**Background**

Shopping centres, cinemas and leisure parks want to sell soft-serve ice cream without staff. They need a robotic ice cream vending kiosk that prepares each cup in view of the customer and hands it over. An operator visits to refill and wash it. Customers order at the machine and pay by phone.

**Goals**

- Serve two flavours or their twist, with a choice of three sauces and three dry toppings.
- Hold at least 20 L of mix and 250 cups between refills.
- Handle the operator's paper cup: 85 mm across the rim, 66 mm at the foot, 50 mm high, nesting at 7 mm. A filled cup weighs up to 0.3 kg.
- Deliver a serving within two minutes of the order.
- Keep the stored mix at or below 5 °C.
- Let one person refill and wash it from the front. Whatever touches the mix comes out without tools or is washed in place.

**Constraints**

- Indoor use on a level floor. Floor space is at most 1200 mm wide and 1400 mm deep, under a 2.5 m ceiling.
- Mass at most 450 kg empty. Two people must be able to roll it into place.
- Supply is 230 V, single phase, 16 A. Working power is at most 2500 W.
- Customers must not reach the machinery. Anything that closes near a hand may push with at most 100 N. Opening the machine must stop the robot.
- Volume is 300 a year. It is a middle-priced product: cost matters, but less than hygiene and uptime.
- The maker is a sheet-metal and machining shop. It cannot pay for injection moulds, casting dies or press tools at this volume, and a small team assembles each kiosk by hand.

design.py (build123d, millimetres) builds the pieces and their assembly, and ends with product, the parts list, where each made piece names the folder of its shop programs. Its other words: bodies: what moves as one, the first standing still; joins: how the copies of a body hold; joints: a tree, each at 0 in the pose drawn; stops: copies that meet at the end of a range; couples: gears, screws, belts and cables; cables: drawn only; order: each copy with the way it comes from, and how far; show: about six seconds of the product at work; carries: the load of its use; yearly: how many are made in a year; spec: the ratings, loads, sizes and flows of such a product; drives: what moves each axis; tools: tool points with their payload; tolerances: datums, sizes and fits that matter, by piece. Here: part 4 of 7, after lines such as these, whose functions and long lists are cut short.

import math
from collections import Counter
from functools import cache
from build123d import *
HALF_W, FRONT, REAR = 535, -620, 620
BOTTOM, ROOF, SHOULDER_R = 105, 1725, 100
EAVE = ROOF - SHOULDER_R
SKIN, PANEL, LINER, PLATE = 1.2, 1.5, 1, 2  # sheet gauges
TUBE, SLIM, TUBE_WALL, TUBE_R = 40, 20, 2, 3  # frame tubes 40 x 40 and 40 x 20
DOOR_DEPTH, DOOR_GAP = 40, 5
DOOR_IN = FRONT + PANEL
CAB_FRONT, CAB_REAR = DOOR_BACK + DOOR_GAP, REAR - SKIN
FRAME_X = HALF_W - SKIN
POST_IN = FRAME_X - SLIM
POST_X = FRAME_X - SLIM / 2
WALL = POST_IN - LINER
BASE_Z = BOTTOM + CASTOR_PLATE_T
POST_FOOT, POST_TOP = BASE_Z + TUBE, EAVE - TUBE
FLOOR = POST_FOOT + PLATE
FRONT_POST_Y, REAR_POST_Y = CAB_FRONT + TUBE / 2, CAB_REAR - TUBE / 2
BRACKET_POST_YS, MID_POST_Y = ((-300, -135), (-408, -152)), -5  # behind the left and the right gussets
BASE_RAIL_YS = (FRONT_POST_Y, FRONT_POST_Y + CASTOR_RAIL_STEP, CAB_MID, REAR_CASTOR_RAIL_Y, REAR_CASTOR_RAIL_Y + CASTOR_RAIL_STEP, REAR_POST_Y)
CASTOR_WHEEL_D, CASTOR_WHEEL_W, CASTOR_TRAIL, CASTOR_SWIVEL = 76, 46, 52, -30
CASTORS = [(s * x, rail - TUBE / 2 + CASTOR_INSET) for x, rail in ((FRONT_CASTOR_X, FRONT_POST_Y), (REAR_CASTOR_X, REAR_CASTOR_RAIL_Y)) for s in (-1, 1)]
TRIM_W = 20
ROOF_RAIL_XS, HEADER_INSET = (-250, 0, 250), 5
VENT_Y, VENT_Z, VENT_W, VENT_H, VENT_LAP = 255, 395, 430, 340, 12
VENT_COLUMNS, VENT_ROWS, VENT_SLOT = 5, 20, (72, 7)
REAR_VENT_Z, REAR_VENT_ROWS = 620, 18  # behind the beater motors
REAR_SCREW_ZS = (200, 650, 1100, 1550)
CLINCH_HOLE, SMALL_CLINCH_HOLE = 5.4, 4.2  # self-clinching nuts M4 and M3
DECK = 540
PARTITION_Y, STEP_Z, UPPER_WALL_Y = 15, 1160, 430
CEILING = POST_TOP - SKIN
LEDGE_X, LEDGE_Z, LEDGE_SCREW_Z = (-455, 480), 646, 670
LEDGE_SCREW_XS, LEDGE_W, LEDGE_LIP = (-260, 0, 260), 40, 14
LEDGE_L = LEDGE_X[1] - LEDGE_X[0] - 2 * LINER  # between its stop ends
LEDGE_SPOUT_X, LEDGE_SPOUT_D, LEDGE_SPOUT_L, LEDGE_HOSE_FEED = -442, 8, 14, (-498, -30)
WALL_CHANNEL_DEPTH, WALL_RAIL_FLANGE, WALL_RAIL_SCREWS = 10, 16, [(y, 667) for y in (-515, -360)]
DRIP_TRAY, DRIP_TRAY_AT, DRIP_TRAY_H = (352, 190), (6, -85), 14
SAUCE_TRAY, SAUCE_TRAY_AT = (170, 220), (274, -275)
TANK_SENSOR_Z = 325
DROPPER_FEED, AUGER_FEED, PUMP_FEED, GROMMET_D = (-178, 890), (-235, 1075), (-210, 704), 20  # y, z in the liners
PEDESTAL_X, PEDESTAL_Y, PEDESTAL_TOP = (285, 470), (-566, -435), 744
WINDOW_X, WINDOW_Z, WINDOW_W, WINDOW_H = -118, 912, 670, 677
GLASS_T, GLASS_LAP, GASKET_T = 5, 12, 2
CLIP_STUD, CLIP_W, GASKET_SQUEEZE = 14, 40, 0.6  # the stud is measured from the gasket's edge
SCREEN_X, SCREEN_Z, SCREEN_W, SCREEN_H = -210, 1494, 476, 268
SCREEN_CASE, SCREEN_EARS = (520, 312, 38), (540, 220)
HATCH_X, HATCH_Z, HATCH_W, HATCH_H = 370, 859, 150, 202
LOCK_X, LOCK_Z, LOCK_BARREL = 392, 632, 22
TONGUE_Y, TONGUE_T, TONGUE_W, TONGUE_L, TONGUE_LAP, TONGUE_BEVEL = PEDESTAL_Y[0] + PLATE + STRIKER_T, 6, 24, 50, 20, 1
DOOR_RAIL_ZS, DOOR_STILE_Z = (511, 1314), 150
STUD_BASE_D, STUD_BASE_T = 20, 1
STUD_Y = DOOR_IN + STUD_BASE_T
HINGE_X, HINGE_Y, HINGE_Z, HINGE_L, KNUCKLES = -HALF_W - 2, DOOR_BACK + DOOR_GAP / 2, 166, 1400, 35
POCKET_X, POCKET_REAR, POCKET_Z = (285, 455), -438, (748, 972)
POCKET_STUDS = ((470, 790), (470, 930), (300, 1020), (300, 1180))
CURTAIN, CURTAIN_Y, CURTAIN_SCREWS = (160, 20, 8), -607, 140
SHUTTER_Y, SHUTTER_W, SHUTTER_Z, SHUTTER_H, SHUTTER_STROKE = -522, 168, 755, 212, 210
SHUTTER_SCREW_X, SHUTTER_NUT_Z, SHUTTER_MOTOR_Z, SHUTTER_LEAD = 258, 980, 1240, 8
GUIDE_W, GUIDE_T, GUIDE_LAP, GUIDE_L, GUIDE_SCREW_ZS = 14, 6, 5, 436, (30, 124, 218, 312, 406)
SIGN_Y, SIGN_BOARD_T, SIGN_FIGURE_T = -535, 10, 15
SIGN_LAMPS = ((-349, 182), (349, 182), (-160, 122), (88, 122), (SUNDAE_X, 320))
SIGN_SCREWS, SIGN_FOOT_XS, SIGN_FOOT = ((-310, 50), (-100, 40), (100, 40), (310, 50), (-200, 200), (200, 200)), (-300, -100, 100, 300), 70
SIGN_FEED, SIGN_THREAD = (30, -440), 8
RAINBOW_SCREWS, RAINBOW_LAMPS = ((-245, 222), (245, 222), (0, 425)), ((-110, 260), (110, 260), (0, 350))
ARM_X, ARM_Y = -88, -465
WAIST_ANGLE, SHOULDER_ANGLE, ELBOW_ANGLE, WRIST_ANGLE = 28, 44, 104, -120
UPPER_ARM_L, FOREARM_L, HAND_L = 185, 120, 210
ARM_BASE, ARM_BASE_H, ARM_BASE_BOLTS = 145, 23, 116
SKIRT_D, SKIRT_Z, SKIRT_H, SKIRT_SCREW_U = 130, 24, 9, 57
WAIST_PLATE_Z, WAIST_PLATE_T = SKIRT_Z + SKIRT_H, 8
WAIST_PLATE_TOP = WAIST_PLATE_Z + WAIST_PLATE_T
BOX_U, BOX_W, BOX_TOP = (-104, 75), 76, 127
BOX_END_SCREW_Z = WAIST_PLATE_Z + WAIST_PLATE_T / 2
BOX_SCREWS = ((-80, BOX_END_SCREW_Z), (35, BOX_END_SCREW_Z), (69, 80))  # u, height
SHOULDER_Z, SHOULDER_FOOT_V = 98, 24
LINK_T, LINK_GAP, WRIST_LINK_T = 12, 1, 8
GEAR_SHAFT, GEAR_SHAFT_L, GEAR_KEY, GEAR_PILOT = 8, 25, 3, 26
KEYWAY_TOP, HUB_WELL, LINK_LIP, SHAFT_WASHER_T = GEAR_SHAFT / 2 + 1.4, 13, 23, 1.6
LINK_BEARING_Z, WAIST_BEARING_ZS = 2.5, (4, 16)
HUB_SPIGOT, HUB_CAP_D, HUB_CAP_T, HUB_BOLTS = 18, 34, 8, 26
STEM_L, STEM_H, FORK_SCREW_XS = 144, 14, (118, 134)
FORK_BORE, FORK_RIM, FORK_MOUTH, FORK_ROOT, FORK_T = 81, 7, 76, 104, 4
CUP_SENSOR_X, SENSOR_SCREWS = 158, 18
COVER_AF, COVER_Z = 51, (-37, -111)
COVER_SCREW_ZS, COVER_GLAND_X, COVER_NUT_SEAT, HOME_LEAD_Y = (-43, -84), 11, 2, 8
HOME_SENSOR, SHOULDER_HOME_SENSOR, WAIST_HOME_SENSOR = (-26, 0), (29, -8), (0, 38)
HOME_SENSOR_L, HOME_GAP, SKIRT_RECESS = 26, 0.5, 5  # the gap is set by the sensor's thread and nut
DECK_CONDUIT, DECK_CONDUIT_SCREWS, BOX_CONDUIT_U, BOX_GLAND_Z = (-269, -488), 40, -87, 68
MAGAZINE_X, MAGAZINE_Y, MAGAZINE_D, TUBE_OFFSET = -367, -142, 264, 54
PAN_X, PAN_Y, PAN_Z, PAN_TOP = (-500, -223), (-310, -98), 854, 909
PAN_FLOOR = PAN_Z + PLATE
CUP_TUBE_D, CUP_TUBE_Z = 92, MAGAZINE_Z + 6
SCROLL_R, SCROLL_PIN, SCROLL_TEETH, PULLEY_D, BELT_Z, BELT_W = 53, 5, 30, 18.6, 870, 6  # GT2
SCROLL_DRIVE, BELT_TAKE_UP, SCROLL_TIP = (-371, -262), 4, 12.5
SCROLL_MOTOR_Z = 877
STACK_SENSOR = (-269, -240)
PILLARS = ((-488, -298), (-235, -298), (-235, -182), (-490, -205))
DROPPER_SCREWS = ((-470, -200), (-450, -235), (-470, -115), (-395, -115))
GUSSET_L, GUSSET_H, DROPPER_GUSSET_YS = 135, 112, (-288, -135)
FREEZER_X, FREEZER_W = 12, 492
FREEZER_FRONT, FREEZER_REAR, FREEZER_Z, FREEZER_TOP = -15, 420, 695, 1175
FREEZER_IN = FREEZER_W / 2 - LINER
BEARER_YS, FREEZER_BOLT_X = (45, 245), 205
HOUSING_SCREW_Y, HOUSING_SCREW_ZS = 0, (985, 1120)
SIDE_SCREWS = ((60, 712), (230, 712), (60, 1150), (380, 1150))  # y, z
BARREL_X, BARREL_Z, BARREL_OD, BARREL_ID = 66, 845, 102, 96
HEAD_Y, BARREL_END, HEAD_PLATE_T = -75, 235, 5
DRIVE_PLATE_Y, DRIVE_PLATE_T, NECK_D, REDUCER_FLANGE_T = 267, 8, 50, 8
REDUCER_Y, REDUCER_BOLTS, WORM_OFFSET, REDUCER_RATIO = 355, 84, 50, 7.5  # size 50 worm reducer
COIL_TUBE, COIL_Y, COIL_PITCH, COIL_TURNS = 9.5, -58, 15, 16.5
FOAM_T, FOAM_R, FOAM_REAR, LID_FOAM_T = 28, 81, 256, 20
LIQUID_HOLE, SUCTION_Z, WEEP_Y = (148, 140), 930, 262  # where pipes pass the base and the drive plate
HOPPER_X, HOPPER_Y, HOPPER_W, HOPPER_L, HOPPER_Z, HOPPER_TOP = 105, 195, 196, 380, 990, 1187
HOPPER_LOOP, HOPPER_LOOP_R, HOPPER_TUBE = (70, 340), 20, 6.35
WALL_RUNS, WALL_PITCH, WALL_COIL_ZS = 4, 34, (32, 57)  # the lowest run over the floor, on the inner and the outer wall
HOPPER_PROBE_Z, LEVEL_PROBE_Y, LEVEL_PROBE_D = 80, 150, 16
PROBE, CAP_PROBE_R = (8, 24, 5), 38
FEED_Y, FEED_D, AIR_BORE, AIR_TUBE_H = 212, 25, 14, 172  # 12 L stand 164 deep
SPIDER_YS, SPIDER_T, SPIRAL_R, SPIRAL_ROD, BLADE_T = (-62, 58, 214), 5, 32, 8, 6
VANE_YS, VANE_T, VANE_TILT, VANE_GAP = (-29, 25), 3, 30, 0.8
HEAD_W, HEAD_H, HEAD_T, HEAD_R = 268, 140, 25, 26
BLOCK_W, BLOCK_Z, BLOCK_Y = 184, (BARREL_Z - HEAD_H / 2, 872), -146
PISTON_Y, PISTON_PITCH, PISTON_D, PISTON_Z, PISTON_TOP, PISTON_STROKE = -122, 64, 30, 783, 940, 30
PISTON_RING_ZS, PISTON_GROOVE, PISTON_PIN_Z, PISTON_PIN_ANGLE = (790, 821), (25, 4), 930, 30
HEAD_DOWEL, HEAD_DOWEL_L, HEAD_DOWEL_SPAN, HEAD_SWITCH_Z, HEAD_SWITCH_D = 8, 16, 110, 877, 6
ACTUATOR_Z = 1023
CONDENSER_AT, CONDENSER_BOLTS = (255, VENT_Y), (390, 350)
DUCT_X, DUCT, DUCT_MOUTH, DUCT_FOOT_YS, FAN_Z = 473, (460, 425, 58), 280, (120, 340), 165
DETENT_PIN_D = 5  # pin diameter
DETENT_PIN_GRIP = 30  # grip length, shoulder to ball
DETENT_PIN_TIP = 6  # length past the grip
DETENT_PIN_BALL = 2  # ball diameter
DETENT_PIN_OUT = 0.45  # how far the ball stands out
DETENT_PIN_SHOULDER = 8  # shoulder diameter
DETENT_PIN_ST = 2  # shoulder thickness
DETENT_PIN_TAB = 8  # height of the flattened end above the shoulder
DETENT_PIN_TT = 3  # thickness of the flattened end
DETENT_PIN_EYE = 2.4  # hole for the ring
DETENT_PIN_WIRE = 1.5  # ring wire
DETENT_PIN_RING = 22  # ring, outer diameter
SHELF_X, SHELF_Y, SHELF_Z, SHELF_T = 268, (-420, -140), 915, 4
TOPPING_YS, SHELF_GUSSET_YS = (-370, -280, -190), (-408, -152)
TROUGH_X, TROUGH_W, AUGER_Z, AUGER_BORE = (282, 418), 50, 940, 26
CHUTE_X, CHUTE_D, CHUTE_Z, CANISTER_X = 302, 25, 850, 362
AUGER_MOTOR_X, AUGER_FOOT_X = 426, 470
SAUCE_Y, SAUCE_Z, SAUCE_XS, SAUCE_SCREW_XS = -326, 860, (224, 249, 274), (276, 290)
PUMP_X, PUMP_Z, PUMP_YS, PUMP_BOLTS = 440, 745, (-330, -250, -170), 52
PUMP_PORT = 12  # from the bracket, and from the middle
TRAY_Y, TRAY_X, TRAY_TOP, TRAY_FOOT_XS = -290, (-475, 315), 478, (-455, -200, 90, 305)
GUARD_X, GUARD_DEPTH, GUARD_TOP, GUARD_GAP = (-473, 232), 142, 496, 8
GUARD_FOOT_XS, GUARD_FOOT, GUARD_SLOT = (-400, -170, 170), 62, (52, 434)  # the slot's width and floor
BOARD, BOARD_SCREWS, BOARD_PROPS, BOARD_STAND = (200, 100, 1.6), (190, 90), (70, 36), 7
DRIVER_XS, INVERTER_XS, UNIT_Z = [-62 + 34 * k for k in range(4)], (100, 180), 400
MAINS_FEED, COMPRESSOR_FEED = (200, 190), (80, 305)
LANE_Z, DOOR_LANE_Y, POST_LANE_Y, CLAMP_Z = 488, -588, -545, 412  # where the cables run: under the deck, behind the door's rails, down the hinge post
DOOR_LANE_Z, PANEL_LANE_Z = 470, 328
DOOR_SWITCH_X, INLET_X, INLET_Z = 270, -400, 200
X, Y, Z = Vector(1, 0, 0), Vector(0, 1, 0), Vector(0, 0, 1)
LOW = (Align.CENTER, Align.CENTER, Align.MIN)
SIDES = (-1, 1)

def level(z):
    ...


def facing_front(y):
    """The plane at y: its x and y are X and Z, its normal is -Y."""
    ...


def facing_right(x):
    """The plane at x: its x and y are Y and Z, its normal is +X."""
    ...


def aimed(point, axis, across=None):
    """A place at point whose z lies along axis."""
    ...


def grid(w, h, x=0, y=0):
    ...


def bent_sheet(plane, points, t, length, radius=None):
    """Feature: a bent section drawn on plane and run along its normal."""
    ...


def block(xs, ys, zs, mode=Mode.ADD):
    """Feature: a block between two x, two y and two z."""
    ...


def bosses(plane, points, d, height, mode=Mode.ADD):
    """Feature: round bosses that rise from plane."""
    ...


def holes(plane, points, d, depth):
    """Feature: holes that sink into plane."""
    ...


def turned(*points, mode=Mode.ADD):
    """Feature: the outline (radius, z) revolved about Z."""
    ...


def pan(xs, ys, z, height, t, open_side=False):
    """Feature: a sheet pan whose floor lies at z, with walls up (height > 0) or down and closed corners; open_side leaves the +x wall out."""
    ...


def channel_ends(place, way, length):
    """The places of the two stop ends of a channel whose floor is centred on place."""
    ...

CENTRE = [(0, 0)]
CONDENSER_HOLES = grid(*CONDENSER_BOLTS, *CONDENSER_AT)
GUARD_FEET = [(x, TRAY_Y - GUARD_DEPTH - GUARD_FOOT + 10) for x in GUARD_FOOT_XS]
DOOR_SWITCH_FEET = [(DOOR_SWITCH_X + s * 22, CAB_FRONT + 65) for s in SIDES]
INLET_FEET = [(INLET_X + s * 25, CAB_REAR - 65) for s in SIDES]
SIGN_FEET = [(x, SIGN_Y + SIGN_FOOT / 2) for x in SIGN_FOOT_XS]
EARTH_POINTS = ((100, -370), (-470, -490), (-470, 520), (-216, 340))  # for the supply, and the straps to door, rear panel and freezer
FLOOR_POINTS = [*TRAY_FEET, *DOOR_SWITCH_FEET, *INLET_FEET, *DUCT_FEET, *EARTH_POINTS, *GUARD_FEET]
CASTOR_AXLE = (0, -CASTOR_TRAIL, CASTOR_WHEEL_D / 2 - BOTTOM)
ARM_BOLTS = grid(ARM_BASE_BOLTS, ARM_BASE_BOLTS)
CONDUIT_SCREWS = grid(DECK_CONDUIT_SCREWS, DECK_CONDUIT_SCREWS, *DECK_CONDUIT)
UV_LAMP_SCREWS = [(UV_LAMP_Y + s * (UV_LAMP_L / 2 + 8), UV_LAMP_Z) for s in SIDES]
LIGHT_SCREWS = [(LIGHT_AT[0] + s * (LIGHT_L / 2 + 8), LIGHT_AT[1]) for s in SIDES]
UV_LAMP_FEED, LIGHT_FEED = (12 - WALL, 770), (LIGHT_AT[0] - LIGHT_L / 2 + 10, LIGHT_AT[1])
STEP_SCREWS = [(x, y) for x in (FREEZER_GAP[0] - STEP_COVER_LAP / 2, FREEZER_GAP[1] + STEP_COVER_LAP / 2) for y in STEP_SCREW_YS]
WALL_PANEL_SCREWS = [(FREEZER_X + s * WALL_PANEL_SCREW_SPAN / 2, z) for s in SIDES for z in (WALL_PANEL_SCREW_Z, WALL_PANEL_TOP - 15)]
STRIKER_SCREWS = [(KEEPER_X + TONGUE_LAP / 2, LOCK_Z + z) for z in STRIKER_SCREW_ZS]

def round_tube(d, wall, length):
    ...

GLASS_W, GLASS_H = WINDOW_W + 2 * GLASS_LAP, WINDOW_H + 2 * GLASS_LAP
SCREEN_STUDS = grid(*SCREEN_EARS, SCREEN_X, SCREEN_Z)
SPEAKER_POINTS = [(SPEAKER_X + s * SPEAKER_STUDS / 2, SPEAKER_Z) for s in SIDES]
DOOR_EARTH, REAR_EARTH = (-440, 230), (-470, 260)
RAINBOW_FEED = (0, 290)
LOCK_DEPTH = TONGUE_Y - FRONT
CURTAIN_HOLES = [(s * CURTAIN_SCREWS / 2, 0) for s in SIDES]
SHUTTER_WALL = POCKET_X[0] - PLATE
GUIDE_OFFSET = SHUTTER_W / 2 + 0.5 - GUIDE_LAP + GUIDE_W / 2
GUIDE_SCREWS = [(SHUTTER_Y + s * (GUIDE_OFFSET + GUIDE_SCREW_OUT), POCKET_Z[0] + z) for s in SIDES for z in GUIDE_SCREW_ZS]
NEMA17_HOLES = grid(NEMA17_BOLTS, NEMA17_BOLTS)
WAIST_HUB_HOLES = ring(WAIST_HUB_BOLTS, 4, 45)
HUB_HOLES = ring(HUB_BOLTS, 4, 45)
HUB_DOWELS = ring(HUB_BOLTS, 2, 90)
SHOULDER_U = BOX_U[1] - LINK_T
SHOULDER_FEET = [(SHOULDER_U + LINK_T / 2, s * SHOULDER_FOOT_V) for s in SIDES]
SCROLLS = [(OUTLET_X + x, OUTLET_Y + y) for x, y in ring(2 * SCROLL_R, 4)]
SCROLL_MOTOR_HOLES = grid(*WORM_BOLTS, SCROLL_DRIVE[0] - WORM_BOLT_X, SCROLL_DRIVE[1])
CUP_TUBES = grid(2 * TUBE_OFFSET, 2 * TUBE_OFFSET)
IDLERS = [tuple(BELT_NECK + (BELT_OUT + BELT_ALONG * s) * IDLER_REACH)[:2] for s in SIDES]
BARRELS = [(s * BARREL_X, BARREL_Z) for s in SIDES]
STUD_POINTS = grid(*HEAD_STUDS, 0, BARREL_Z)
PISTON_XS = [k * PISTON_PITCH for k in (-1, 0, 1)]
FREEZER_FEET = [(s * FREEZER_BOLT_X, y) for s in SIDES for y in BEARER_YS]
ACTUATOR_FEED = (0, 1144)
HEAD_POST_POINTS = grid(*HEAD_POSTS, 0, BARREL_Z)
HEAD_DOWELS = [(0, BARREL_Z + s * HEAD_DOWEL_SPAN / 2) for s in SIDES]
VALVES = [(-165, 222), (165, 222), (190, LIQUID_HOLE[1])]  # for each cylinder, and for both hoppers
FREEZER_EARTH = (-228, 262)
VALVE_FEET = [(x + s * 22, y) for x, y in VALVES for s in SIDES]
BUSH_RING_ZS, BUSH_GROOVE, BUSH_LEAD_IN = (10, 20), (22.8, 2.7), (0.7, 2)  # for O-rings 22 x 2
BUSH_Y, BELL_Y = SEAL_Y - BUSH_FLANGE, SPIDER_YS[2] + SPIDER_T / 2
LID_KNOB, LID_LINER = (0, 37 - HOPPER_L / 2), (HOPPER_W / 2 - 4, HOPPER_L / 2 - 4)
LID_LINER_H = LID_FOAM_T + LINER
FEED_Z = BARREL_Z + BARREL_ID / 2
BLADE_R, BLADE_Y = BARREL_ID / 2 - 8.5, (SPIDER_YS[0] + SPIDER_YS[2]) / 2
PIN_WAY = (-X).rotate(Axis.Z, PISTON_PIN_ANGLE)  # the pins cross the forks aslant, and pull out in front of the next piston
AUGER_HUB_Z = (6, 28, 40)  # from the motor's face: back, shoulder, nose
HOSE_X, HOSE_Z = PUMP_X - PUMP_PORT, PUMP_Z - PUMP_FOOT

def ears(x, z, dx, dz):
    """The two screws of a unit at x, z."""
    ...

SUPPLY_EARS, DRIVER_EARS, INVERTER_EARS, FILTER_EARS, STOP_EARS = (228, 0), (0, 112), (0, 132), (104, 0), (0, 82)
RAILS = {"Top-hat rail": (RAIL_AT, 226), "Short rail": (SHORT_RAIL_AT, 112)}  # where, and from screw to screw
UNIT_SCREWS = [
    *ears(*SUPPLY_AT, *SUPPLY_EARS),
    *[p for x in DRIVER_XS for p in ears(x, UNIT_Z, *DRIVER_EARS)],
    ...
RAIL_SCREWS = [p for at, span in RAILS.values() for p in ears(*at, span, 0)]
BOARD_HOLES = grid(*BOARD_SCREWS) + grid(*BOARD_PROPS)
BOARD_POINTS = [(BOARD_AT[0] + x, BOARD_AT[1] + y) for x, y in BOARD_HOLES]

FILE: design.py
def make_electrical_cover():
    """Keeps hands and drips off everything on the tray but the stop button and the wash key. Its own x points down and its own y to the left;
    leads leave under its foot, behind its roof and by a notch in each cheek. It draws out past the waist's motor, which fills its slot."""
    (left, right), top, foot = GUARD_X, -GUARD_TOP, -FLOOR - GUARD_GAP
    with BuildPart() as cover:
        pan((top, foot), (-right, -left), 0, GUARD_DEPTH - 1, LINER, open_side=True)
        block((top, top + LINER), (2 * LINER - right, -left - 2 * LINER), (10, GUARD_DEPTH + 30))
        for x in GUARD_FOOT_XS:
            bent_sheet(facing_front(20 - x), [(foot - 10, LINER), (-FLOOR, LINER), (-FLOOR, -GUARD_FOOT)][::-1], LINER, 40)
        holes(facing_right(-FLOOR), [(-x, y - TRAY_Y + GUARD_DEPTH) for x, y in GUARD_FEET], 4.5, LINER)
        with BuildSketch(), Locations((-250, 270)), GridLocations(16, 86, 8, 4):  # air for the supply and the inverters, far from the tank
            SlotOverall(*VENT_SLOT, rotation=90)
        extrude(amount=LINER, mode=Mode.SUBTRACT)
        for y, z, depth in ((-left, DOOR_LANE_Z, 116), (-right, PANEL_LANE_Z, 45)):
            block((-z - 5, 5 - z), (y - 2, y + 2), (GUARD_DEPTH - depth, GUARD_DEPTH), Mode.SUBTRACT)
        block((top, -GUARD_SLOT[1]), [s * GUARD_SLOT[0] / 2 - ARM_X for s in SIDES], (0, GUARD_DEPTH + 30), Mode.SUBTRACT)
    return cover.part


def panel_unit(w, h, depth, lugs):
    """A boxed unit with two lugs, and a step for its terminals along its foot."""
    with BuildPart() as unit:
        Box(w, h, depth, align=LOW)
        block((-w / 2, w / 2), (-h / 2, 12 - h / 2), (depth - 12, depth), Mode.SUBTRACT)
        Box(max(lugs[0] + 12, 16), max(lugs[1] + 12, 16), 2, align=LOW)
        holes(level(2), ears(0, 0, *lugs), 4.5, 2)
        with Locations((0, 6, depth)), GridLocations(1, h / 8, 1, 5):
            Box(w - 10, 3, 3, mode=Mode.SUBTRACT)
    return unit.part


def make_stop_box():
    with BuildPart() as box:
        Box(68, 68, 53, align=LOW)
        fillet(box.edges().filter_by(Axis.Z), 6)
        Box(16, STOP_EARS[1] + 12, 2, align=LOW)
        holes(level(2), ears(0, 0, *STOP_EARS), 4.5, 2)
        holes(level(53), CENTRE, 22, 15)
    return box.part


def make_stop_button():
    with BuildPart() as button:
        turned((0, 43), (10.95, 43), (10.95, 70), (20, 72), (20, 80), (14, 85), (0, 86))
    return button.part


def make_wash_key():
    with BuildPart() as key:
        turned((0, 43), (10.95, 43), (10.95, 66), (0, 66))
        block((-1.2, 1.2), (-11, 11), (66, 88))
    return key.part


def din_rail(name):
    span = RAILS[name][1]
    with BuildPart() as rail:  # EN 60715 top hat, 35 x 7.5
        bent_sheet(facing_right(-span / 2 - 9), [(-17.5, 6.5), (-13.5, 6.5), (-13.5, 0), (13.5, 0), (13.5, 6.5), (17.5, 6.5)], 1, span + 18, 0.5)
        holes(level(1), ears(0, 0, span, 0), 4.5, 1)
    return rail.part


def rail_unit(w, h, depth):
    """A unit that snaps on the top-hat rail."""
    with BuildPart() as unit:
        block((-w / 2, w / 2), (-h / 2, h / 2), (4.5, depth - 18))
        block((-w / 2, w / 2), (-22.5, 22.5), (depth - 18, depth))
        block((-w / 2, w / 2), (-17.5, 17.5), (6.5, 7.5), Mode.SUBTRACT)
        block((-w / 2, w / 2), (-16.9, 16.9), (0, 7), Mode.SUBTRACT)
        holes(level(depth - 18), [(s * w / 4, t * (h / 2 - 8)) for s in SIDES for t in SIDES], 6, 4)
    return unit.part


RAIL_UNITS = {  # the rail, x on it, width, height, depth
    "Router": ("Top-hat rail", -88, 30, 90, 80),
    "Safety relay": ("Top-hat rail", -58, 22.5, 100, 110),
    "Contactor": ("Top-hat rail", -21, 45, 80, 85),
    "Terminal row": ("Top-hat rail", 33, 56, 70, 48),
    "Breaker": ("Top-hat rail", 82, 36, 84, 76),
    "Input module": ("Short rail", -31, 36, 90, 62),
    "Fuse row": ("Short rail", 6, 32, 70, 60),
    "Freezer relay": ("Short rail", 37, 22.5, 100, 110),
}


def make_control_board():
    with BuildPart() as board:
        with BuildSketch():
            RectangleRounded(*BOARD[:2], 2)
        extrude(amount=BOARD[2])
        holes(level(BOARD[2]), BOARD_HOLES, 3.2, BOARD[2])
    return board.part


def make_board_spacer():
    return round_tube(6, 1.4, BOARD_STAND)


def make_door_switch():
    with BuildPart() as switch:
        block((-14, 14), (-60, 12), (0, 28))
        block((-29, 29), (-7, 7), (0, 2))
        holes(level(2), [(s * 22, 0) for s in SIDES], 4.5, 2)
        holes(facing_front(-60), [(0, 16)], 8.1, 30)
    return switch.part


def make_door_plunger():
    """Drawn pushed in by the shut door, 3 past its switching point."""
    with BuildPart() as plunger:
        bosses(facing_front(-32), [(0, 16)], 8, DOOR_SWITCH_FEET[0][1] - 32 - DOOR_IN)
    return plunger.part


def make_inlet_bracket():
    y = CAB_REAR - 12
    with BuildPart() as bracket:
        bent_sheet(facing_right(-40), [(INLET_FEET[0][1] - 12, 0), (y, 0), (y, INLET_Z - FLOOR + 28)], PLATE, 80)
        holes(level(PLATE), [(x - INLET_X, y) for x, y in INLET_FEET], 4.5, PLATE)
        block((-16.3, 16.3), (y - PLATE, y), (INLET_Z - FLOOR - 12.3, INLET_Z - FLOOR + 12.3), Mode.SUBTRACT)
        holes(facing_front(y - PLATE), [(s * 21, INLET_Z - FLOOR) for s in SIDES], SMALL_CLINCH_HOLE, PLATE)
    return bracket.part


def make_mains_inlet():
    with BuildPart() as inlet:  # IEC 60320 C20
        with BuildSketch():
            RectangleRounded(53, 30, 6)
        extrude(amount=3)
        block((-16, 16), (-12, 12), (-25, 0))
        block((-14.3, 14.3), (-10.5, 10.5), (-17, 3), Mode.SUBTRACT)
        with Locations((-6.5, -4, -17), (6.5, -4, -17), (0, 4, -17)):
            Box(5, 2, 15, align=LOW)
        holes(level(3), [(s * 21, 0) for s in SIDES], 3.4, 3)
    return inlet.part


# ---------------------------------------------------------------- fasteners


def hex_socket(top, af, depth):
    with BuildSketch(level(top)) as socket:
        RegularPolygon(af / 2, 6, major_radius=False)
    extrude(socket.sketch, amount=-depth, mode=Mode.SUBTRACT)


@cache
def screw(kind, d, length):
    """The head bears on z = 0, and the shank points to -z."""
    r, tip = d / 2, [(0, -length), (d / 2 - 0.1 * d, -length), (d / 2, 0.1 * d - length)]
    with BuildPart() as fastener:
        if kind == "ISO4762":
            head = {3: 5.5, 4: 7, 5: 8.5, 6: 10}[d] / 2
            turned(*tip, (r, 0), (head, 0), (head, 0.9 * d), (head - 0.1 * d, d), (0, d))
            hex_socket(d, 0.8 * d, 0.55 * d)
        elif kind == "ISO7380":
            turned(*tip, (r, 0), (0.95 * d, 0), (0.95 * d, 0.08 * d), (0.75 * d, 0.35 * d), (0.4 * d, 0.55 * d), (0, 0.55 * d))
            hex_socket(0.55 * d, 0.6 * d, 0.35 * d)
        elif kind == "ISO10642":
            turned(*tip, (r, -0.62 * d), (1.12 * d, 0), (0, 0))
            hex_socket(0, 0.62 * d, 0.4 * d)
        elif kind == "ISO4017":
            turned(*tip, (r, 0), (0, 0))
            with BuildSketch():
                RegularPolygon(6.5, 6, major_radius=False)
            extrude(amount=5.3)
        elif kind == "TAPPING":
            turned((0, -length), (0.4, -length), (r, 0.8 * d - length), (r, 0), (4, 0), (4, 2), (2.6, 3.4), (0, 3.4))
        else:  # set screws and threaded rod
            turned(*tip, (r, 0), (0, 0))
    return fastener.part


@cache
def hex_nut(d, af, h):
    with BuildPart() as nut:
        with BuildSketch():
            RegularPolygon(af / 2, 6, major_radius=False)
            Circle(d / 2, mode=Mode.SUBTRACT)
        extrude(amount=h)
    return nut.part


def nylon_nut(d, af, h, overall):
    """ISO 10511"""
    with BuildPart() as nut:
        add(hex_nut(d, af, h))
        turned((d / 2, h), (0.47 * af, h), (0.4 * af, overall), (d / 2, overall))
    return nut.part


def make_flange_nut():
    with BuildPart() as nut:
        add(hex_nut(4, 7, 4.6))
        turned((2, 0), (5, 0), (5, 0.8), (2, 1.8))
    return nut.part

def make_weld_stud():
    with BuildPart() as stud:
        turned((0, -STUD_BASE_T), (STUD_BASE_D / 2, -STUD_BASE_T), (STUD_BASE_D / 2, 0), (2, 0), (2, 10), (0, 10))
    return stud.part


def o_ring(bore, cord):
    with BuildPart() as seal:
        Torus((bore + cord) / 2, cord / 2)
    return seal.part


def dowel(d, length):
    """ISO 2338"""
    r, c = d / 2, d / 10
    with BuildPart() as pin:
        turned((0, 0), (r - c, 0), (r, c), (r, length - c), (r - c, length), (0, length))
    return pin.part


def make_head_magnet():
    with BuildPart() as magnet:
        bosses(level(0), CENTRE, HEAD_SWITCH_D, 3)
        chamfer(magnet.edges().filter_by(GeomType.CIRCLE), 0.15)
    return magnet.part


def make_detent_pin_pin():
    up, down = (Align.CENTER, Align.CENTER, Align.MIN), (Align.CENTER, Align.CENTER, Align.MAX)
    with BuildPart() as pin:
        Cylinder(DETENT_PIN_D / 2, DETENT_PIN_ST + DETENT_PIN_TAB, align=up)
        fillet(pin.edges().sort_by(Axis.Z)[-1], 0.8)
        with Locations((DETENT_PIN_TT / 2 + DETENT_PIN_D, 0, DETENT_PIN_ST), (-DETENT_PIN_TT / 2 - DETENT_PIN_D, 0, DETENT_PIN_ST)):  # flats at the end
            Box(2 * DETENT_PIN_D, 2 * DETENT_PIN_D, DETENT_PIN_TAB, align=up, mode=Mode.SUBTRACT)
        with Locations(Location((0, 0, DETENT_PIN_ST + DETENT_PIN_TAB - DETENT_PIN_EYE / 2 - 1.5), (0, 90, 0))):
            Cylinder(DETENT_PIN_EYE / 2, 2 * DETENT_PIN_D, mode=Mode.SUBTRACT)
        Cylinder(DETENT_PIN_SHOULDER / 2, DETENT_PIN_ST, align=up)
        chamfer(pin.edges().filter_by(GeomType.CIRCLE).group_by(SortBy.RADIUS)[-1], 0.3)
        Cylinder(DETENT_PIN_D / 2, DETENT_PIN_GRIP + DETENT_PIN_TIP, align=down)
        chamfer(pin.edges().sort_by(Axis.Z)[0], 0.15 * DETENT_PIN_D)
        with Locations((DETENT_PIN_D / 2 + DETENT_PIN_OUT - DETENT_PIN_BALL / 2, 0, -DETENT_PIN_GRIP - DETENT_PIN_BALL / 2)):
            Sphere(DETENT_PIN_BALL / 2)
    return pin.part


def make_detent_pin_ring():
    with BuildPart() as ring:
        middle = DETENT_PIN_ST + DETENT_PIN_TAB - DETENT_PIN_EYE / 2 - 1.5 + (DETENT_PIN_RING - DETENT_PIN_WIRE) / 2
        with Locations(Location((0, 0, middle), (90, 0, 0))):
            Torus((DETENT_PIN_RING - DETENT_PIN_WIRE) / 2, DETENT_PIN_WIRE / 2)
    return ring.part


# ---------------------------------------------------------------- where everything stands

OUTSIDE = Location(facing_front(FRONT))
LOCK = OUTSIDE * Pos(LOCK_X, LOCK_Z)
GLAZING = aimed((WINDOW_X, DOOR_IN, WINDOW_Z), Y, X)
SIGN = Location(facing_front(SIGN_Y)) * Pos(0, ROOF)
HINGE = Location((HINGE_X, HINGE_Y, HINGE_Z))
SHUTTER_MOTOR = aimed((SHUTTER_SCREW_X, SHUTTER_Y, SHUTTER_MOTOR_Z), -Z, X)
HATCH_SENSOR = aimed((HATCH_X, SHUTTER_Y, POCKET_Z[1] - PANEL), -Z, -X)
CURTAINS = [Location((HATCH_X, CURTAIN_Y, POCKET_Z[0] + PANEL)), aimed((HATCH_X, CURTAIN_Y, POCKET_Z[1] - PANEL), -Z, X)]
STACK_EYE = Location((*STACK_SENSOR, PAN_FLOOR), (0, 0, 135))
TANK_SENSOR = aimed((POST_IN, BRACKET_POST_YS[1][1], TANK_SENSOR_Z), -X, Y)
LEDGE_SPOUT = Location((LEDGE_SPOUT_X, PARTITION_Y - LEDGE_W / 2, LEDGE_Z - LEDGE_LIP - LEDGE_SPOUT_L))
FREEZER = Location((FREEZER_X, 0, 0))
CONDENSER = Location((*CONDENSER_AT, FLOOR))
FAN = CONDENSER * aimed((CONDENSER_BOLTS[0] / 2 - 71, 0, FAN_Z), X)
MAGAZINE = Location((MAGAZINE_X, MAGAZINE_Y, 0))
MAGAZINE_MOTOR = aimed((MAGAZINE_X, MAGAZINE_Y, PAN_TOP), Z, -X)
SCROLL_MOTOR = aimed((*SCROLL_DRIVE, SCROLL_MOTOR_Z), -Z, -X)
TRAY = Location(facing_front(TRAY_Y))
INLET = aimed((INLET_X, CAB_REAR - 12, INLET_Z), Y, X)
DOOR_SWITCH = Location((DOOR_SWITCH_X, DOOR_SWITCH_FEET[0][1], FLOOR))

# Each joint has a seat, with z along its axis from the gearbox's face, and carries the next link one plate further on.
BASE = Location((ARM_X, ARM_Y, DECK))
WAIST = BASE * Rot(0, 0, WAIST_ANGLE)
NEXT_PLATE = Pos(0, 0, LINK_T + LINK_GAP)
SHOULDER = WAIST * aimed((SHOULDER_U, 0, SHOULDER_Z), X, Y)
UPPER_ARM = SHOULDER * NEXT_PLATE * Rot(0, 0, SHOULDER_ANGLE)
ELBOW = UPPER_ARM * Pos(UPPER_ARM_L, 0)
FOREARM = ELBOW * NEXT_PLATE * Rot(0, 0, ELBOW_ANGLE)
WRIST = FOREARM * Pos(FOREARM_L, 0)
HAND = WRIST * NEXT_PLATE * Rot(0, 0, WRIST_ANGLE)
FORK = HAND * aimed((0, 0, WRIST_LINK_T / 2), Y, X)
SEATS, LINKS = (SHOULDER, ELBOW, WRIST), (UPPER_ARM, FOREARM, HAND)
BOX_GLANDS = (WAIST * Pos(BOX_CONDUIT_U, 0, BOX_TOP), WAIST * aimed((BOX_CONDUIT_U, BOX_W / 2, BOX_GLAND_Z), Y, X))
COVER_GLANDS = [seat * aimed((s * COVER_GLAND_X, 0, COVER_Z[1]), -Z, Y) for seat in SEATS[1:] for s in SIDES]


def inside_door(x, z, across=X):
    """A place on the level of the weld screws' bases."""
    return aimed((x, STUD_Y, z), Y, across)


def on(place, points, z=0, down=False):
    """Places at the points on the level z of place; down turns them over."""
    return [place * Pos(x, y, z) * Rot(180 * down, 0, 0) for x, y in points]


HERE = Location()
CASTOR_TOPS = on(HERE, CASTORS, BOTTOM)
CASTOR_FRAMES = [at * Rot(0, 0, CASTOR_SWIVEL) for at in CASTOR_TOPS]
CLIPS = [inside_door(WINDOW_X + s * (GLASS_W / 2 + GASKET_T + CLIP_STUD), WINDOW_Z + k * WINDOW_H / 4, s * X) for s in SIDES for k in SIDES]
CLIPS += [inside_door(WINDOW_X + k * WINDOW_W / 4, WINDOW_Z + s * (GLASS_H / 2 + GASKET_T + CLIP_STUD), s * Z) for s in SIDES for k in SIDES]
DOOR_STUDS = {  # what each stud holds, and how thick that is
    "Window clip": (CLIPS, PANEL),
    "Screen": ([inside_door(*p) for p in SCREEN_STUDS], 2),
    "Speaker": ([inside_door(*p) for p in SPEAKER_POINTS], 2),
    "Pocket wall": ([inside_door(*p) for p in POCKET_STUDS[:2]], PANEL),
    "Shutter frame": ([inside_door(*p) for p in POCKET_STUDS[2:]], PLATE),
    "Earth strap": ([inside_door(*DOOR_EARTH)], 2),
}
CYLINDERS = [aimed((FREEZER_X + x, 0, z), Y, X) for x, z in BARRELS]
REDUCERS = [Location((FREEZER_X + x, REDUCER_Y, z)) for x, z in BARRELS]
HOPPERS = [Location((FREEZER_X + s * HOPPER_X, HOPPER_Y, HOPPER_Z)) for s in SIDES]
LIDS = [at * Pos(0, 0, HOPPER_TOP - HOPPER_Z) for at in HOPPERS]
BORES = [Location((FREEZER_X + x, PISTON_Y, 0)) for x in PISTON_XS]
PISTONS = [at * Pos(0, 0, PISTON_Z) for at in BORES]
PISTON_PINS = [at * aimed(PIN_WAY * (PISTON_D / 2 - 0.1) + Z * PISTON_PIN_Z, PIN_WAY, Z.cross(PIN_WAY)) for at in BORES]
HEAD_SWITCH = FREEZER * aimed((0, HEAD_Y + 0.5, HEAD_SWITCH_Z), Y)
PIN_EYE = DETENT_PIN_ST + DETENT_PIN_TAB - DETENT_PIN_EYE / 2 - 1.5
AUGER_MOTORS = [aimed((AUGER_MOTOR_X, y, AUGER_Z), -X, Z) for y in TOPPING_YS]
PUMPS = [aimed((PUMP_X, y, PUMP_Z), -X, -Y) for y in PUMP_YS]
DECK_RAIL_Z, BEARER_Z = DECK - PLATE - TUBE / 2, FREEZER_Z - TUBE / 2
EARTH_SEATS = on(HERE, EARTH_POINTS, FLOOR) + on(FREEZER, [FREEZER_EARTH], FREEZER_Z + PLATE)
PANEL_STUD = aimed((REAR_EARTH[0], CAB_REAR - STUD_BASE_T, REAR_EARTH[1]), -Y)


def sideways(place, x, points):
    """Places on the planes at -x and x of place, pointing outward; with a negative x, inward."""
    return [place * aimed((s * x, y, z), s * X) for s in SIDES for y, z in points]


HOUSING_SCREWS = [(HOUSING_SCREW_Y, z) for z in HOUSING_SCREW_ZS]
CLINCHED = {  # the sheets that have self-clinching M4 nuts
    "Floor": on(HERE, FLOOR_POINTS, POST_FOOT, down=True),
    "Electrical tray": on(TRAY, UNIT_SCREWS + RAIL_SCREWS, -PLATE, down=True),
    "Dropper pan": on(HERE, DROPPER_SCREWS, PAN_FLOOR),
    "Pump bracket": [p for at in PUMPS for p in on(at, [(s * PUMP_BOLTS / 2, 0) for s in SIDES], -PLATE, down=True)],
    "Freezer base": on(FREEZER, [*VALVE_FEET, FREEZER_EARTH], FREEZER_Z, down=True) + sideways(FREEZER, PLATE - FREEZER_IN, SIDE_SCREWS[:2]),
    "Freezer top": sideways(FREEZER, PLATE - FREEZER_IN, SIDE_SCREWS[2:]),
    "Freezer front": sideways(FREEZER, PLATE - FREEZER_IN, HOUSING_SCREWS),
}
SMALL_CLINCHED = {  # and M3
    "Electrical tray": on(TRAY, BOARD_POINTS, -PLATE, down=True),
    "Inlet bracket": on(INLET, [(s * 21, 0) for s in SIDES], -PLATE, down=True),
}

# The places of every piece that comes more than once
AT = {
    "Base side rail": [aimed((s * (FRAME_X - TUBE / 2), CAB_FRONT, BASE_Z + TUBE / 2), Y, X) for s in SIDES],
    "Base cross rail": [aimed((TUBE - FRAME_X, y, BASE_Z + TUBE / 2), X, Y) for y in BASE_RAIL_YS],
    "Castor plate": CASTOR_TOPS,
    "Post": [Location((s * POST_X, y, POST_FOOT)) for s, ys in zip(SIDES, BRACKET_POST_YS) for y in (FRONT_POST_Y, *ys, MID_POST_Y)] + [Location((s * POST_X, DOOR_IN + TUBE / 2, DOOR_STILE_Z)) for s in SIDES],
    "Rear post": [Location((s * POST_X, REAR_POST_Y, POST_FOOT), (0, 0, 180)) for s in SIDES],
    "Top rail": [aimed((s * POST_X, CAB_FRONT, EAVE - TUBE / 2), Y, X) for s in SIDES],
    "Cross rail": [aimed((-POST_IN, y, z), X, Y) for y, z in ((FRONT_POST_Y, DECK_RAIL_Z), (MID_POST_Y, DECK_RAIL_Z), (CAB_FRONT + SLIM / 2, EAVE - TUBE / 2), (CAB_REAR - SLIM / 2, EAVE - TUBE / 2), *[(DOOR_IN + SLIM / 2, z) for z in DOOR_RAIL_ZS])],
    "Side rail": [aimed((s * POST_X, MID_POST_Y + TUBE / 2, BEARER_Z), Y, X) for s in SIDES],
    "Freezer bearer": [aimed((-POST_IN, y, BEARER_Z), X, -Y) for y in BEARER_YS],
    "Deck rail": [aimed((ARM_X + s * 95, FRONT_POST_Y + SLIM / 2, DECK_RAIL_Z), Y, X) for s in SIDES],
    "Header": [Location(facing_front(y + SKIN / 2)) * Pos(0, EAVE) for y in (CAB_FRONT + HEADER_INSET, CAB_REAR - HEADER_INSET)],
    "Roof rail": [aimed((x, CAB_FRONT + HEADER_INSET + SKIN / 2, ROOF - SKIN - SLIM / 2), Y, X) for x in ROOF_RAIL_XS],
    "Rear trim": [Location((0, REAR - TRIM_W / 2, 0), (0, 0, a)) for a in (180, 0)],
    "Vent panel": [aimed((s * FRAME_X, VENT_Y, VENT_Z), -s * X, Y) for s in SIDES],
    "Insect mesh": [aimed((s * (FRAME_X - SKIN), VENT_Y, VENT_Z), -s * X, Y) for s in SIDES] + [aimed((0, CAB_REAR, REAR_VENT_Z), -Y, X)],
    "Castor top": CASTOR_TOPS,
    "Castor nut": on(HERE, CASTORS, BASE_Z),
    "Castor frame": CASTOR_FRAMES,
    "Castor wheel": [at * aimed(CASTOR_AXLE, X) for at in CASTOR_FRAMES],
    "Gusset": [aimed((-WALL, y, PAN_Z - PLATE), -Y, X) for y in DROPPER_GUSSET_YS] + [aimed((WALL, y, SHELF_Z - SHELF_T), Y, -X) for y in SHELF_GUSSET_YS],
    "Ledge end": channel_ends(Pos(sum(LEDGE_X) / 2, PARTITION_Y - LEDGE_W / 2, LEDGE_Z - LEDGE_LIP), X, LEDGE_L),
    "Drip tray end": channel_ends(Pos(*DRIP_TRAY_AT, DECK), X, DRIP_TRAY[0] - 2 * SKIN),
    "Sauce tray end": channel_ends(Pos(*SAUCE_TRAY_AT, DECK), X, SAUCE_TRAY[0] - 2 * SKIN),
    "Grommet": [aimed((s * WALL, y, z), -s * X) for s, (y, z) in ((-1, DROPPER_FEED), (1, AUGER_FEED), (1, PUMP_FEED))],
    "Lead grommet": [aimed((UV_LAMP_FEED[0], PARTITION_Y, UV_LAMP_FEED[1]), -Y), aimed((*LIGHT_FEED, CEILING), -Z), Location((*SIGN_FEED, ROOF)), OUTSIDE * Pos(*RAINBOW_FEED)],
    "Pan grommet": [aimed((PAN_X[0], *DROPPER_FEED), -X), Location((*LEDGE_HOSE_FEED, DECK))],
    "Freezer grommet": [FREEZER * aimed((ACTUATOR_FEED[0], FREEZER_FRONT, ACTUATOR_FEED[1]), -Y)],
    "Tray grommet": on(TRAY, [MAINS_FEED, COMPRESSOR_FEED]),
    "Cable clamp": [Location((-POST_IN, y, CLAMP_Z), (180, 0, 0)) for y in (DOOR_LANE_Y, POST_LANE_Y)],
    "Clinch nut": [at for places in CLINCHED.values() for at in places],
    "Small clinch nut": [at for places in SMALL_CLINCHED.values() for at in places],
    "Earth lug": [inside_door(*DOOR_EARTH), PANEL_STUD, *EARTH_SEATS],
    "Guide nut": [aimed((SHUTTER_WALL - GUIDE_T, y, z), -X) for y, z in GUIDE_SCREWS],
    "Rivet nut": [aimed((s * POST_X, CAB_REAR, z), Y) for s in SIDES for z in REAR_SCREW_ZS] + on(FREEZER, FREEZER_FEET, FREEZER_Z),
    "Door rim": [Location((0, DOOR_IN + DOOR_DEPTH / 2, 0), (0, 0, a)) for a in (180, 0)],
    "Window clip": CLIPS,
    "Weld stud": [at for places, _ in DOOR_STUDS.values() for at in places],
    "Stud nut": [at * Pos(0, 0, t) for places, t in DOOR_STUDS.values() for at in places],
    "Shutter guide": [aimed((SHUTTER_WALL - GUIDE_T, SHUTTER_Y + s * GUIDE_OFFSET, POCKET_Z[0] + GUIDE_L / 2), X, s * Z) for s in SIDES],
    "Photo sensor": [STACK_EYE, FORK * Pos(CUP_SENSOR_X, 0) * Rot(180, 0, 0)],
    "Light curtain": CURTAINS,
    "Striker nut": [aimed((x, TONGUE_Y, z), Y) for x, z in STRIKER_SCREWS],
    "LED module": on(OUTSIDE, RAINBOW_LAMPS) + on(SIGN, [(x, z + 6) for x, z in SIGN_LAMPS]),
    "Arm gearbox": [BASE, ELBOW, WRIST],
    "Arm gearbox output": [WAIST, ELBOW * Rot(0, 0, ELBOW_ANGLE), WRIST * Rot(0, 0, WRIST_ANGLE)],
    "Waist bearing inner": [BASE * Pos(0, 0, z) for z in WAIST_BEARING_ZS],
    "Link bearing inner": [seat * Pos(0, 0, LINK_BEARING_Z) for seat in SEATS],
    "Hub dowel": [p for at in LINKS for p in on(at, HUB_DOWELS, 0.5)],
    "Joint hub": LINKS,
    "Shaft washer": [WAIST * Pos(0, 0, GEAR_SHAFT_L + 1), *[seat * Pos(0, 0, GEAR_SHAFT_L + 1) for seat in SEATS], LOCK * Pos(0, 0, -LOCK_DEPTH - TONGUE_T) * Rot(180, 0, 0)],
    "Home sensor": [BASE * Pos(*WAIST_HOME_SENSOR, SKIRT_Z + SKIRT_RECESS - HOME_GAP), SHOULDER * NEXT_PLATE * Pos(*SHOULDER_HOME_SENSOR, -HOME_GAP), *[seat * NEXT_PLATE * Pos(*HOME_SENSOR, -HOME_GAP) for seat in SEATS[1:]]],
    "Sensor nut": [BASE * aimed((*WAIST_HOME_SENSOR, ARM_BASE_H), Z, Y), SHOULDER * aimed((*SHOULDER_HOME_SENSOR, 0), -Z, Y), *[seat * aimed((*HOME_SENSOR, 0), -Z, X) for seat in SEATS[1:]]],
    "Motor cover": SEATS[1:],
    "Cover gland": COVER_GLANDS,
    "Cover nut": [at * Pos(0, 0, -COVER_NUT_SEAT) * Rot(180, 0, 0) for at in COVER_GLANDS],
    "Deck nut": on(HERE, CONDUIT_SCREWS, DECK - PLATE, down=True),
    "Dropper pillar": on(HERE, PILLARS, PAN_FLOOR),
    "Scroll": [Location((*p, PAN_FLOOR), (0, 0, 90 * k)) for k, p in enumerate(SCROLLS)],
    "Motor spacer": on(HERE, SCROLL_MOTOR_HOLES, PAN_FLOOR),
    "Idler post": on(HERE, IDLERS, PAN_FLOOR),
    "Idler": on(HERE, IDLERS, BELT_Z - 1),
    "Cup tube": on(MAGAZINE, CUP_TUBES, CUP_TUBE_Z),
    "Auger motor": AUGER_MOTORS,
    "Cylinder": CYLINDERS,
    "Evaporator coil": [at * Pos(0, 0, COIL_Y) * Rot(0, 0, -90 * s) for at, s in zip(CYLINDERS, SIDES)],
    "Shaft seal": [at * Pos(0, 0, BELL_Y) for at in CYLINDERS],
    "Weep nipple": on(FREEZER, [(x, WEEP_Y) for x, _ in BARRELS], BARREL_Z - NECK_D / 2, down=True),
    "Cylinder probe": [FREEZER * aimed((x, BARREL_END + 5, z + CAP_PROBE_R), Y, Z) for x, z in BARRELS],
    "Head post": [FREEZER * aimed((x, FREEZER_FRONT, z), -Y) for x, z in HEAD_POST_POINTS],
    "Head dowel": [FREEZER * aimed((x, HEAD_Y + HEAD_PLATE_T, z), -Y) for x, z in HEAD_DOWELS],
    "Rear bush": [at * Pos(0, 0, BUSH_Y) for at in CYLINDERS],
    "Bush ring": [at * Pos(0, 0, BUSH_Y + z) for at in CYLINDERS for z in BUSH_RING_ZS],
    "Front bush": [at * Pos(0, 0, HEAD_Y) for at in CYLINDERS],
    "Head seal": [at * Pos(0, 0, HEAD_Y - 1.4) for at in CYLINDERS],
    "Beater spider": [at * Pos(0, 0, y) for at in CYLINDERS for y in SPIDER_YS],
    "Beater spiral": [at * Pos(0, 0, SPIDER_YS[1]) * Rot(0, 0, a) for at in CYLINDERS for a in (0, 180)],
    "Beater vane": [at * Pos(0, 0, y) * Rot(0, 0, a) * Rot(VANE_TILT, 0, 0) for at in CYLINDERS for y in VANE_YS for a in (0, 180)],
    "Scraper blade": [at * Rot(0, 0, a) * Pos(0, BLADE_R, BLADE_Y) * Rot(0, 180, 0) for at in CYLINDERS for a in (0, 180)],
    "Reducer output": REDUCERS,
    "Beater rotor": [at * Pos(s * WORM_OFFSET, 0) for at, s in zip(REDUCERS, SIDES)],
    "Feed tube": on(FREEZER, [(x, FEED_Y) for x, _ in BARRELS], FEED_Z),
    "Air tube": on(FREEZER, [(x, FEED_Y) for x, _ in BARRELS], HOPPER_Z + LINER),
    "Hopper end": [at * aimed((0, s * (HOPPER_L / 2 - LINER), 0), s * Y, -s * X) for at in HOPPERS for s in SIDES],
    "Hopper coil": [at * Pos(0, 0, -HOPPER_TUBE / 2) for at in HOPPERS],
    "Wall coil": [at * Pos(side * (HOPPER_W + HOPPER_TUBE) / 2, 0, WALL_COIL_ZS[side == s]) for at, s in zip(HOPPERS, SIDES) for side in SIDES],
    "Hopper probe": [at * aimed((0, HOPPER_L / 2, HOPPER_PROBE_Z), Y, Z) for at in HOPPERS],
    "Level probe": [at * Pos(0, LEVEL_PROBE_Y) for at in HOPPERS],
    "Lid liner": [at * Pos(0, 0, -LID_LINER_H) for at in LIDS],
    "Lid liner end": [end for at in LIDS for end in channel_ends(at * Pos(0, 0, -LID_LINER_H), Y, 2 * (LID_LINER[1] - LINER))],
    "Lid foam": [at * Pos(0, 0, -LID_FOAM_T) for at in LIDS],
    "Hopper lid": LIDS,
    "Lid knob": [at * Pos(*LID_KNOB, LINER) for at in LIDS],
    "Refrigerant valve": on(FREEZER, VALVES, FREEZER_Z + PLATE),
    "Freezer side": [Location(facing_right(FREEZER_X + x)) for x in (-FREEZER_W / 2, FREEZER_IN)],
    "Hand nut": on(FREEZER * Location(facing_front(HEAD_Y - HEAD_T)), STUD_POINTS),
    "Nozzle": [at * Pos(0, 0, BLOCK_Z[0]) for at in BORES],
    "Piston": PISTONS[::2],
    "Piston ring": [at * Pos(0, 0, z) for at in BORES[::2] for z in PISTON_RING_ZS],
    "Piston pin": PISTON_PINS,
    "Pin ring": [at * Pos(0, 0, PIN_EYE) * Rot(90, 0, 0) * Pos(0, 0, -PIN_EYE) for at in PISTON_PINS],
    "Draw actuator": [at * Pos(0, 0, ACTUATOR_Z) for at in BORES],
    "Condenser nut": on(HERE, CONDENSER_HOLES, POST_FOOT, down=True),
    "Trough": on(HERE, [(0, y) for y in TOPPING_YS], SHELF_Z),
    "Chute": on(HERE, [(CHUTE_X, y) for y in TOPPING_YS], CHUTE_Z),
    "Canister": on(HERE, [(CANISTER_X, y) for y in TOPPING_YS], SHELF_Z + TROUGH_W),
    "Auger bracket": on(HERE, [(AUGER_MOTOR_X, y) for y in TOPPING_YS], SHELF_Z),
    "Auger hub": AUGER_MOTORS,
    "Auger": [at * Pos(0, 0, AUGER_HUB_Z[1] + 2) for at in AUGER_MOTORS],
    "Sauce nozzle": [Location((x, SAUCE_Y + PLATE, SAUCE_Z)) for x in SAUCE_XS],
    "Sauce cap": [aimed((x, SAUCE_Y, SAUCE_Z), -Y) for x in SAUCE_XS],
    "Sauce pump": PUMPS,
    "Sauce box": on(HERE, [(PUMP_X - PUMP_PORT, y + PUMP_PORT) for y in PUMP_YS], DECK),
    "Suction hose": on(HERE, [(HOSE_X, y + PUMP_PORT) for y in PUMP_YS], DECK + 8),
    "Stepper driver": on(TRAY, [(x, UNIT_Z) for x in DRIVER_XS]),
    "Inverter": on(TRAY, [(x, UNIT_Z) for x in INVERTER_XS]),
    "Board spacer": on(TRAY, BOARD_POINTS),
}
for piece, mate in (
    ("Arm motor", "Arm gearbox"), ("Arm motor rotor", "Arm gearbox"), ("Waist bearing outer", "Waist bearing inner"), ("Link bearing outer", "Link bearing inner"),
    ("Auger motor shaft", "Auger motor"), ("Cylinder cap", "Cylinder"), ("Beater shaft", "Cylinder"), ("Draw actuator rod", "Draw actuator"), ("Pump rotor", "Sauce pump"),
):
    AT[piece] = AT[mate]


# Screws: standard, diameter, length, places. Most of those that turn with a joint or take a drive's torque are set with thread lock.
SCREWS = {
    "Rear panel screw": ("ISO7380", 5, 16, [aimed((s * POST_X, REAR, z), Y) for s in SIDES for z in REAR_SCREW_ZS]),
    "Ledge screw": ("TAPPING", 4.2, 9.5, [aimed((x, PARTITION_Y - LINER, LEDGE_SCREW_Z), -Y) for x in LEDGE_SCREW_XS]),
    "Lamp screw": ("TAPPING", 4.2, 9.5, on(Location(facing_right(2 - WALL)), UV_LAMP_SCREWS) + on(HERE, LIGHT_SCREWS, CEILING - 2, down=True)),
    "Sign foot screw": ("TAPPING", 4.2, 9.5, on(HERE, SIGN_FEET, ROOF + PLATE)),
    "Sign screw": ("ISO7380", 3, 8, on(SIGN, SIGN_SCREWS, -PLATE, down=True)),
    "Rainbow screw": ("ISO7380", 4, 10, on(OUTSIDE, RAINBOW_SCREWS, -PANEL, down=True)),
    "Computer screw": ("ISO7380", 4, 10, on(inside_door(SCREEN_X, SCREEN_Z), grid(100, 100), SCREEN_CASE[2] + 2)),
    "Guide screw": ("ISO7380", 3, 14, [aimed((SHUTTER_WALL + PLATE, y, z), X) for y, z in GUIDE_SCREWS]),
    "Shutter motor screw": ("ISO7380", 3, 6, on(SHUTTER_MOTOR, NEMA17_HOLES, PLATE)),
    "Shutter nut screw, thread lock": ("ISO7380", 3, 6, on(HERE, [(SHUTTER_SCREW_X, SHUTTER_Y + s * 9) for s in SIDES], SHUTTER_NUT_Z - PANEL, down=True)),
    "Hatch sensor screw": ("ISO7380", 3, 6, on(HATCH_SENSOR, [(0, s * SENSOR_SCREWS / 2) for s in SIDES], -PANEL, down=True)),
    "Curtain screw": ("ISO7380", 3, 6, [p for at in CURTAINS for p in on(at, CURTAIN_HOLES, -PANEL, down=True)]),
    "Striker screw": ("ISO7380", 3, 12, [aimed((x, PEDESTAL_Y[0], z), -Y) for x, z in STRIKER_SCREWS]),
    "Step screw": ("TAPPING", 4.2, 9.5, on(HERE, STEP_SCREWS, STEP_Z + LINER) + on(Location(facing_front(UPPER_WALL_Y - LINER)), WALL_PANEL_SCREWS)),
    "Wall rail screw": ("TAPPING", 4.2, 9.5, on(Location(facing_right(SKIN - WALL)), WALL_RAIL_SCREWS)),
    "Arm base screw, thread lock": ("ISO4762", 6, 12, on(BASE, ARM_BOLTS, -PLATE, down=True)),
    "Waist gearbox screw, thread lock": ("ISO4762", 3, 30, on(BASE, NEMA17_HOLES, ARM_BASE_H + PLATE)),
    "Waist hub screw, thread lock": ("ISO4762", 4, 10, on(WAIST, WAIST_HUB_HOLES, WAIST_PLATE_TOP)),

    "Skirt screw, thread lock": ("ISO4762", 4, 16, on(WAIST, [(s * SKIRT_SCREW_U, 0) for s in SIDES], WAIST_PLATE_TOP)),
    "Shoulder plate screw, thread lock": ("ISO4762", 5, 16, on(WAIST, SHOULDER_FEET, WAIST_PLATE_Z, down=True)),
    "Box screw": ("ISO7380", 3, 6, [WAIST * aimed((u, s * BOX_W / 2, z), s * Y) for s in SIDES for u, z in BOX_SCREWS] + [WAIST * aimed((BOX_U[0], 0, BOX_END_SCREW_Z), -X)]),
    "Gearbox screw, thread lock": ("ISO10642", 3, 20, [p for seat in SEATS for p in on(seat, NEMA17_HOLES, LINK_T)]),
    "Hub screw, thread lock": ("ISO4762", 3, 16, [p for at in LINKS for p in on(at, HUB_HOLES, LINK_T + HUB_CAP_T - 3.5)]),
    "Shaft screw, thread lock": ("ISO4762", 4, 10, [at * Pos(0, 0, SHAFT_WASHER_T) for at in AT["Shaft washer"]]),
    "Cover screw": ("ISO7380", 3, 6, [seat * aimed((2 - COVER_AF / 2, 0, z), -X) for seat in SEATS[1:] for z in COVER_SCREW_ZS]),
    "Fork screw, thread lock": ("ISO10642", 3, 10, on(FORK, [(x, 0) for x in FORK_SCREW_XS] + [(CUP_SENSOR_X, s * SENSOR_SCREWS / 2) for s in SIDES], FORK_T)),
    "Deck gland screw": ("ISO7380", 4, 12, on(HERE, CONDUIT_SCREWS, DECK + 4)),
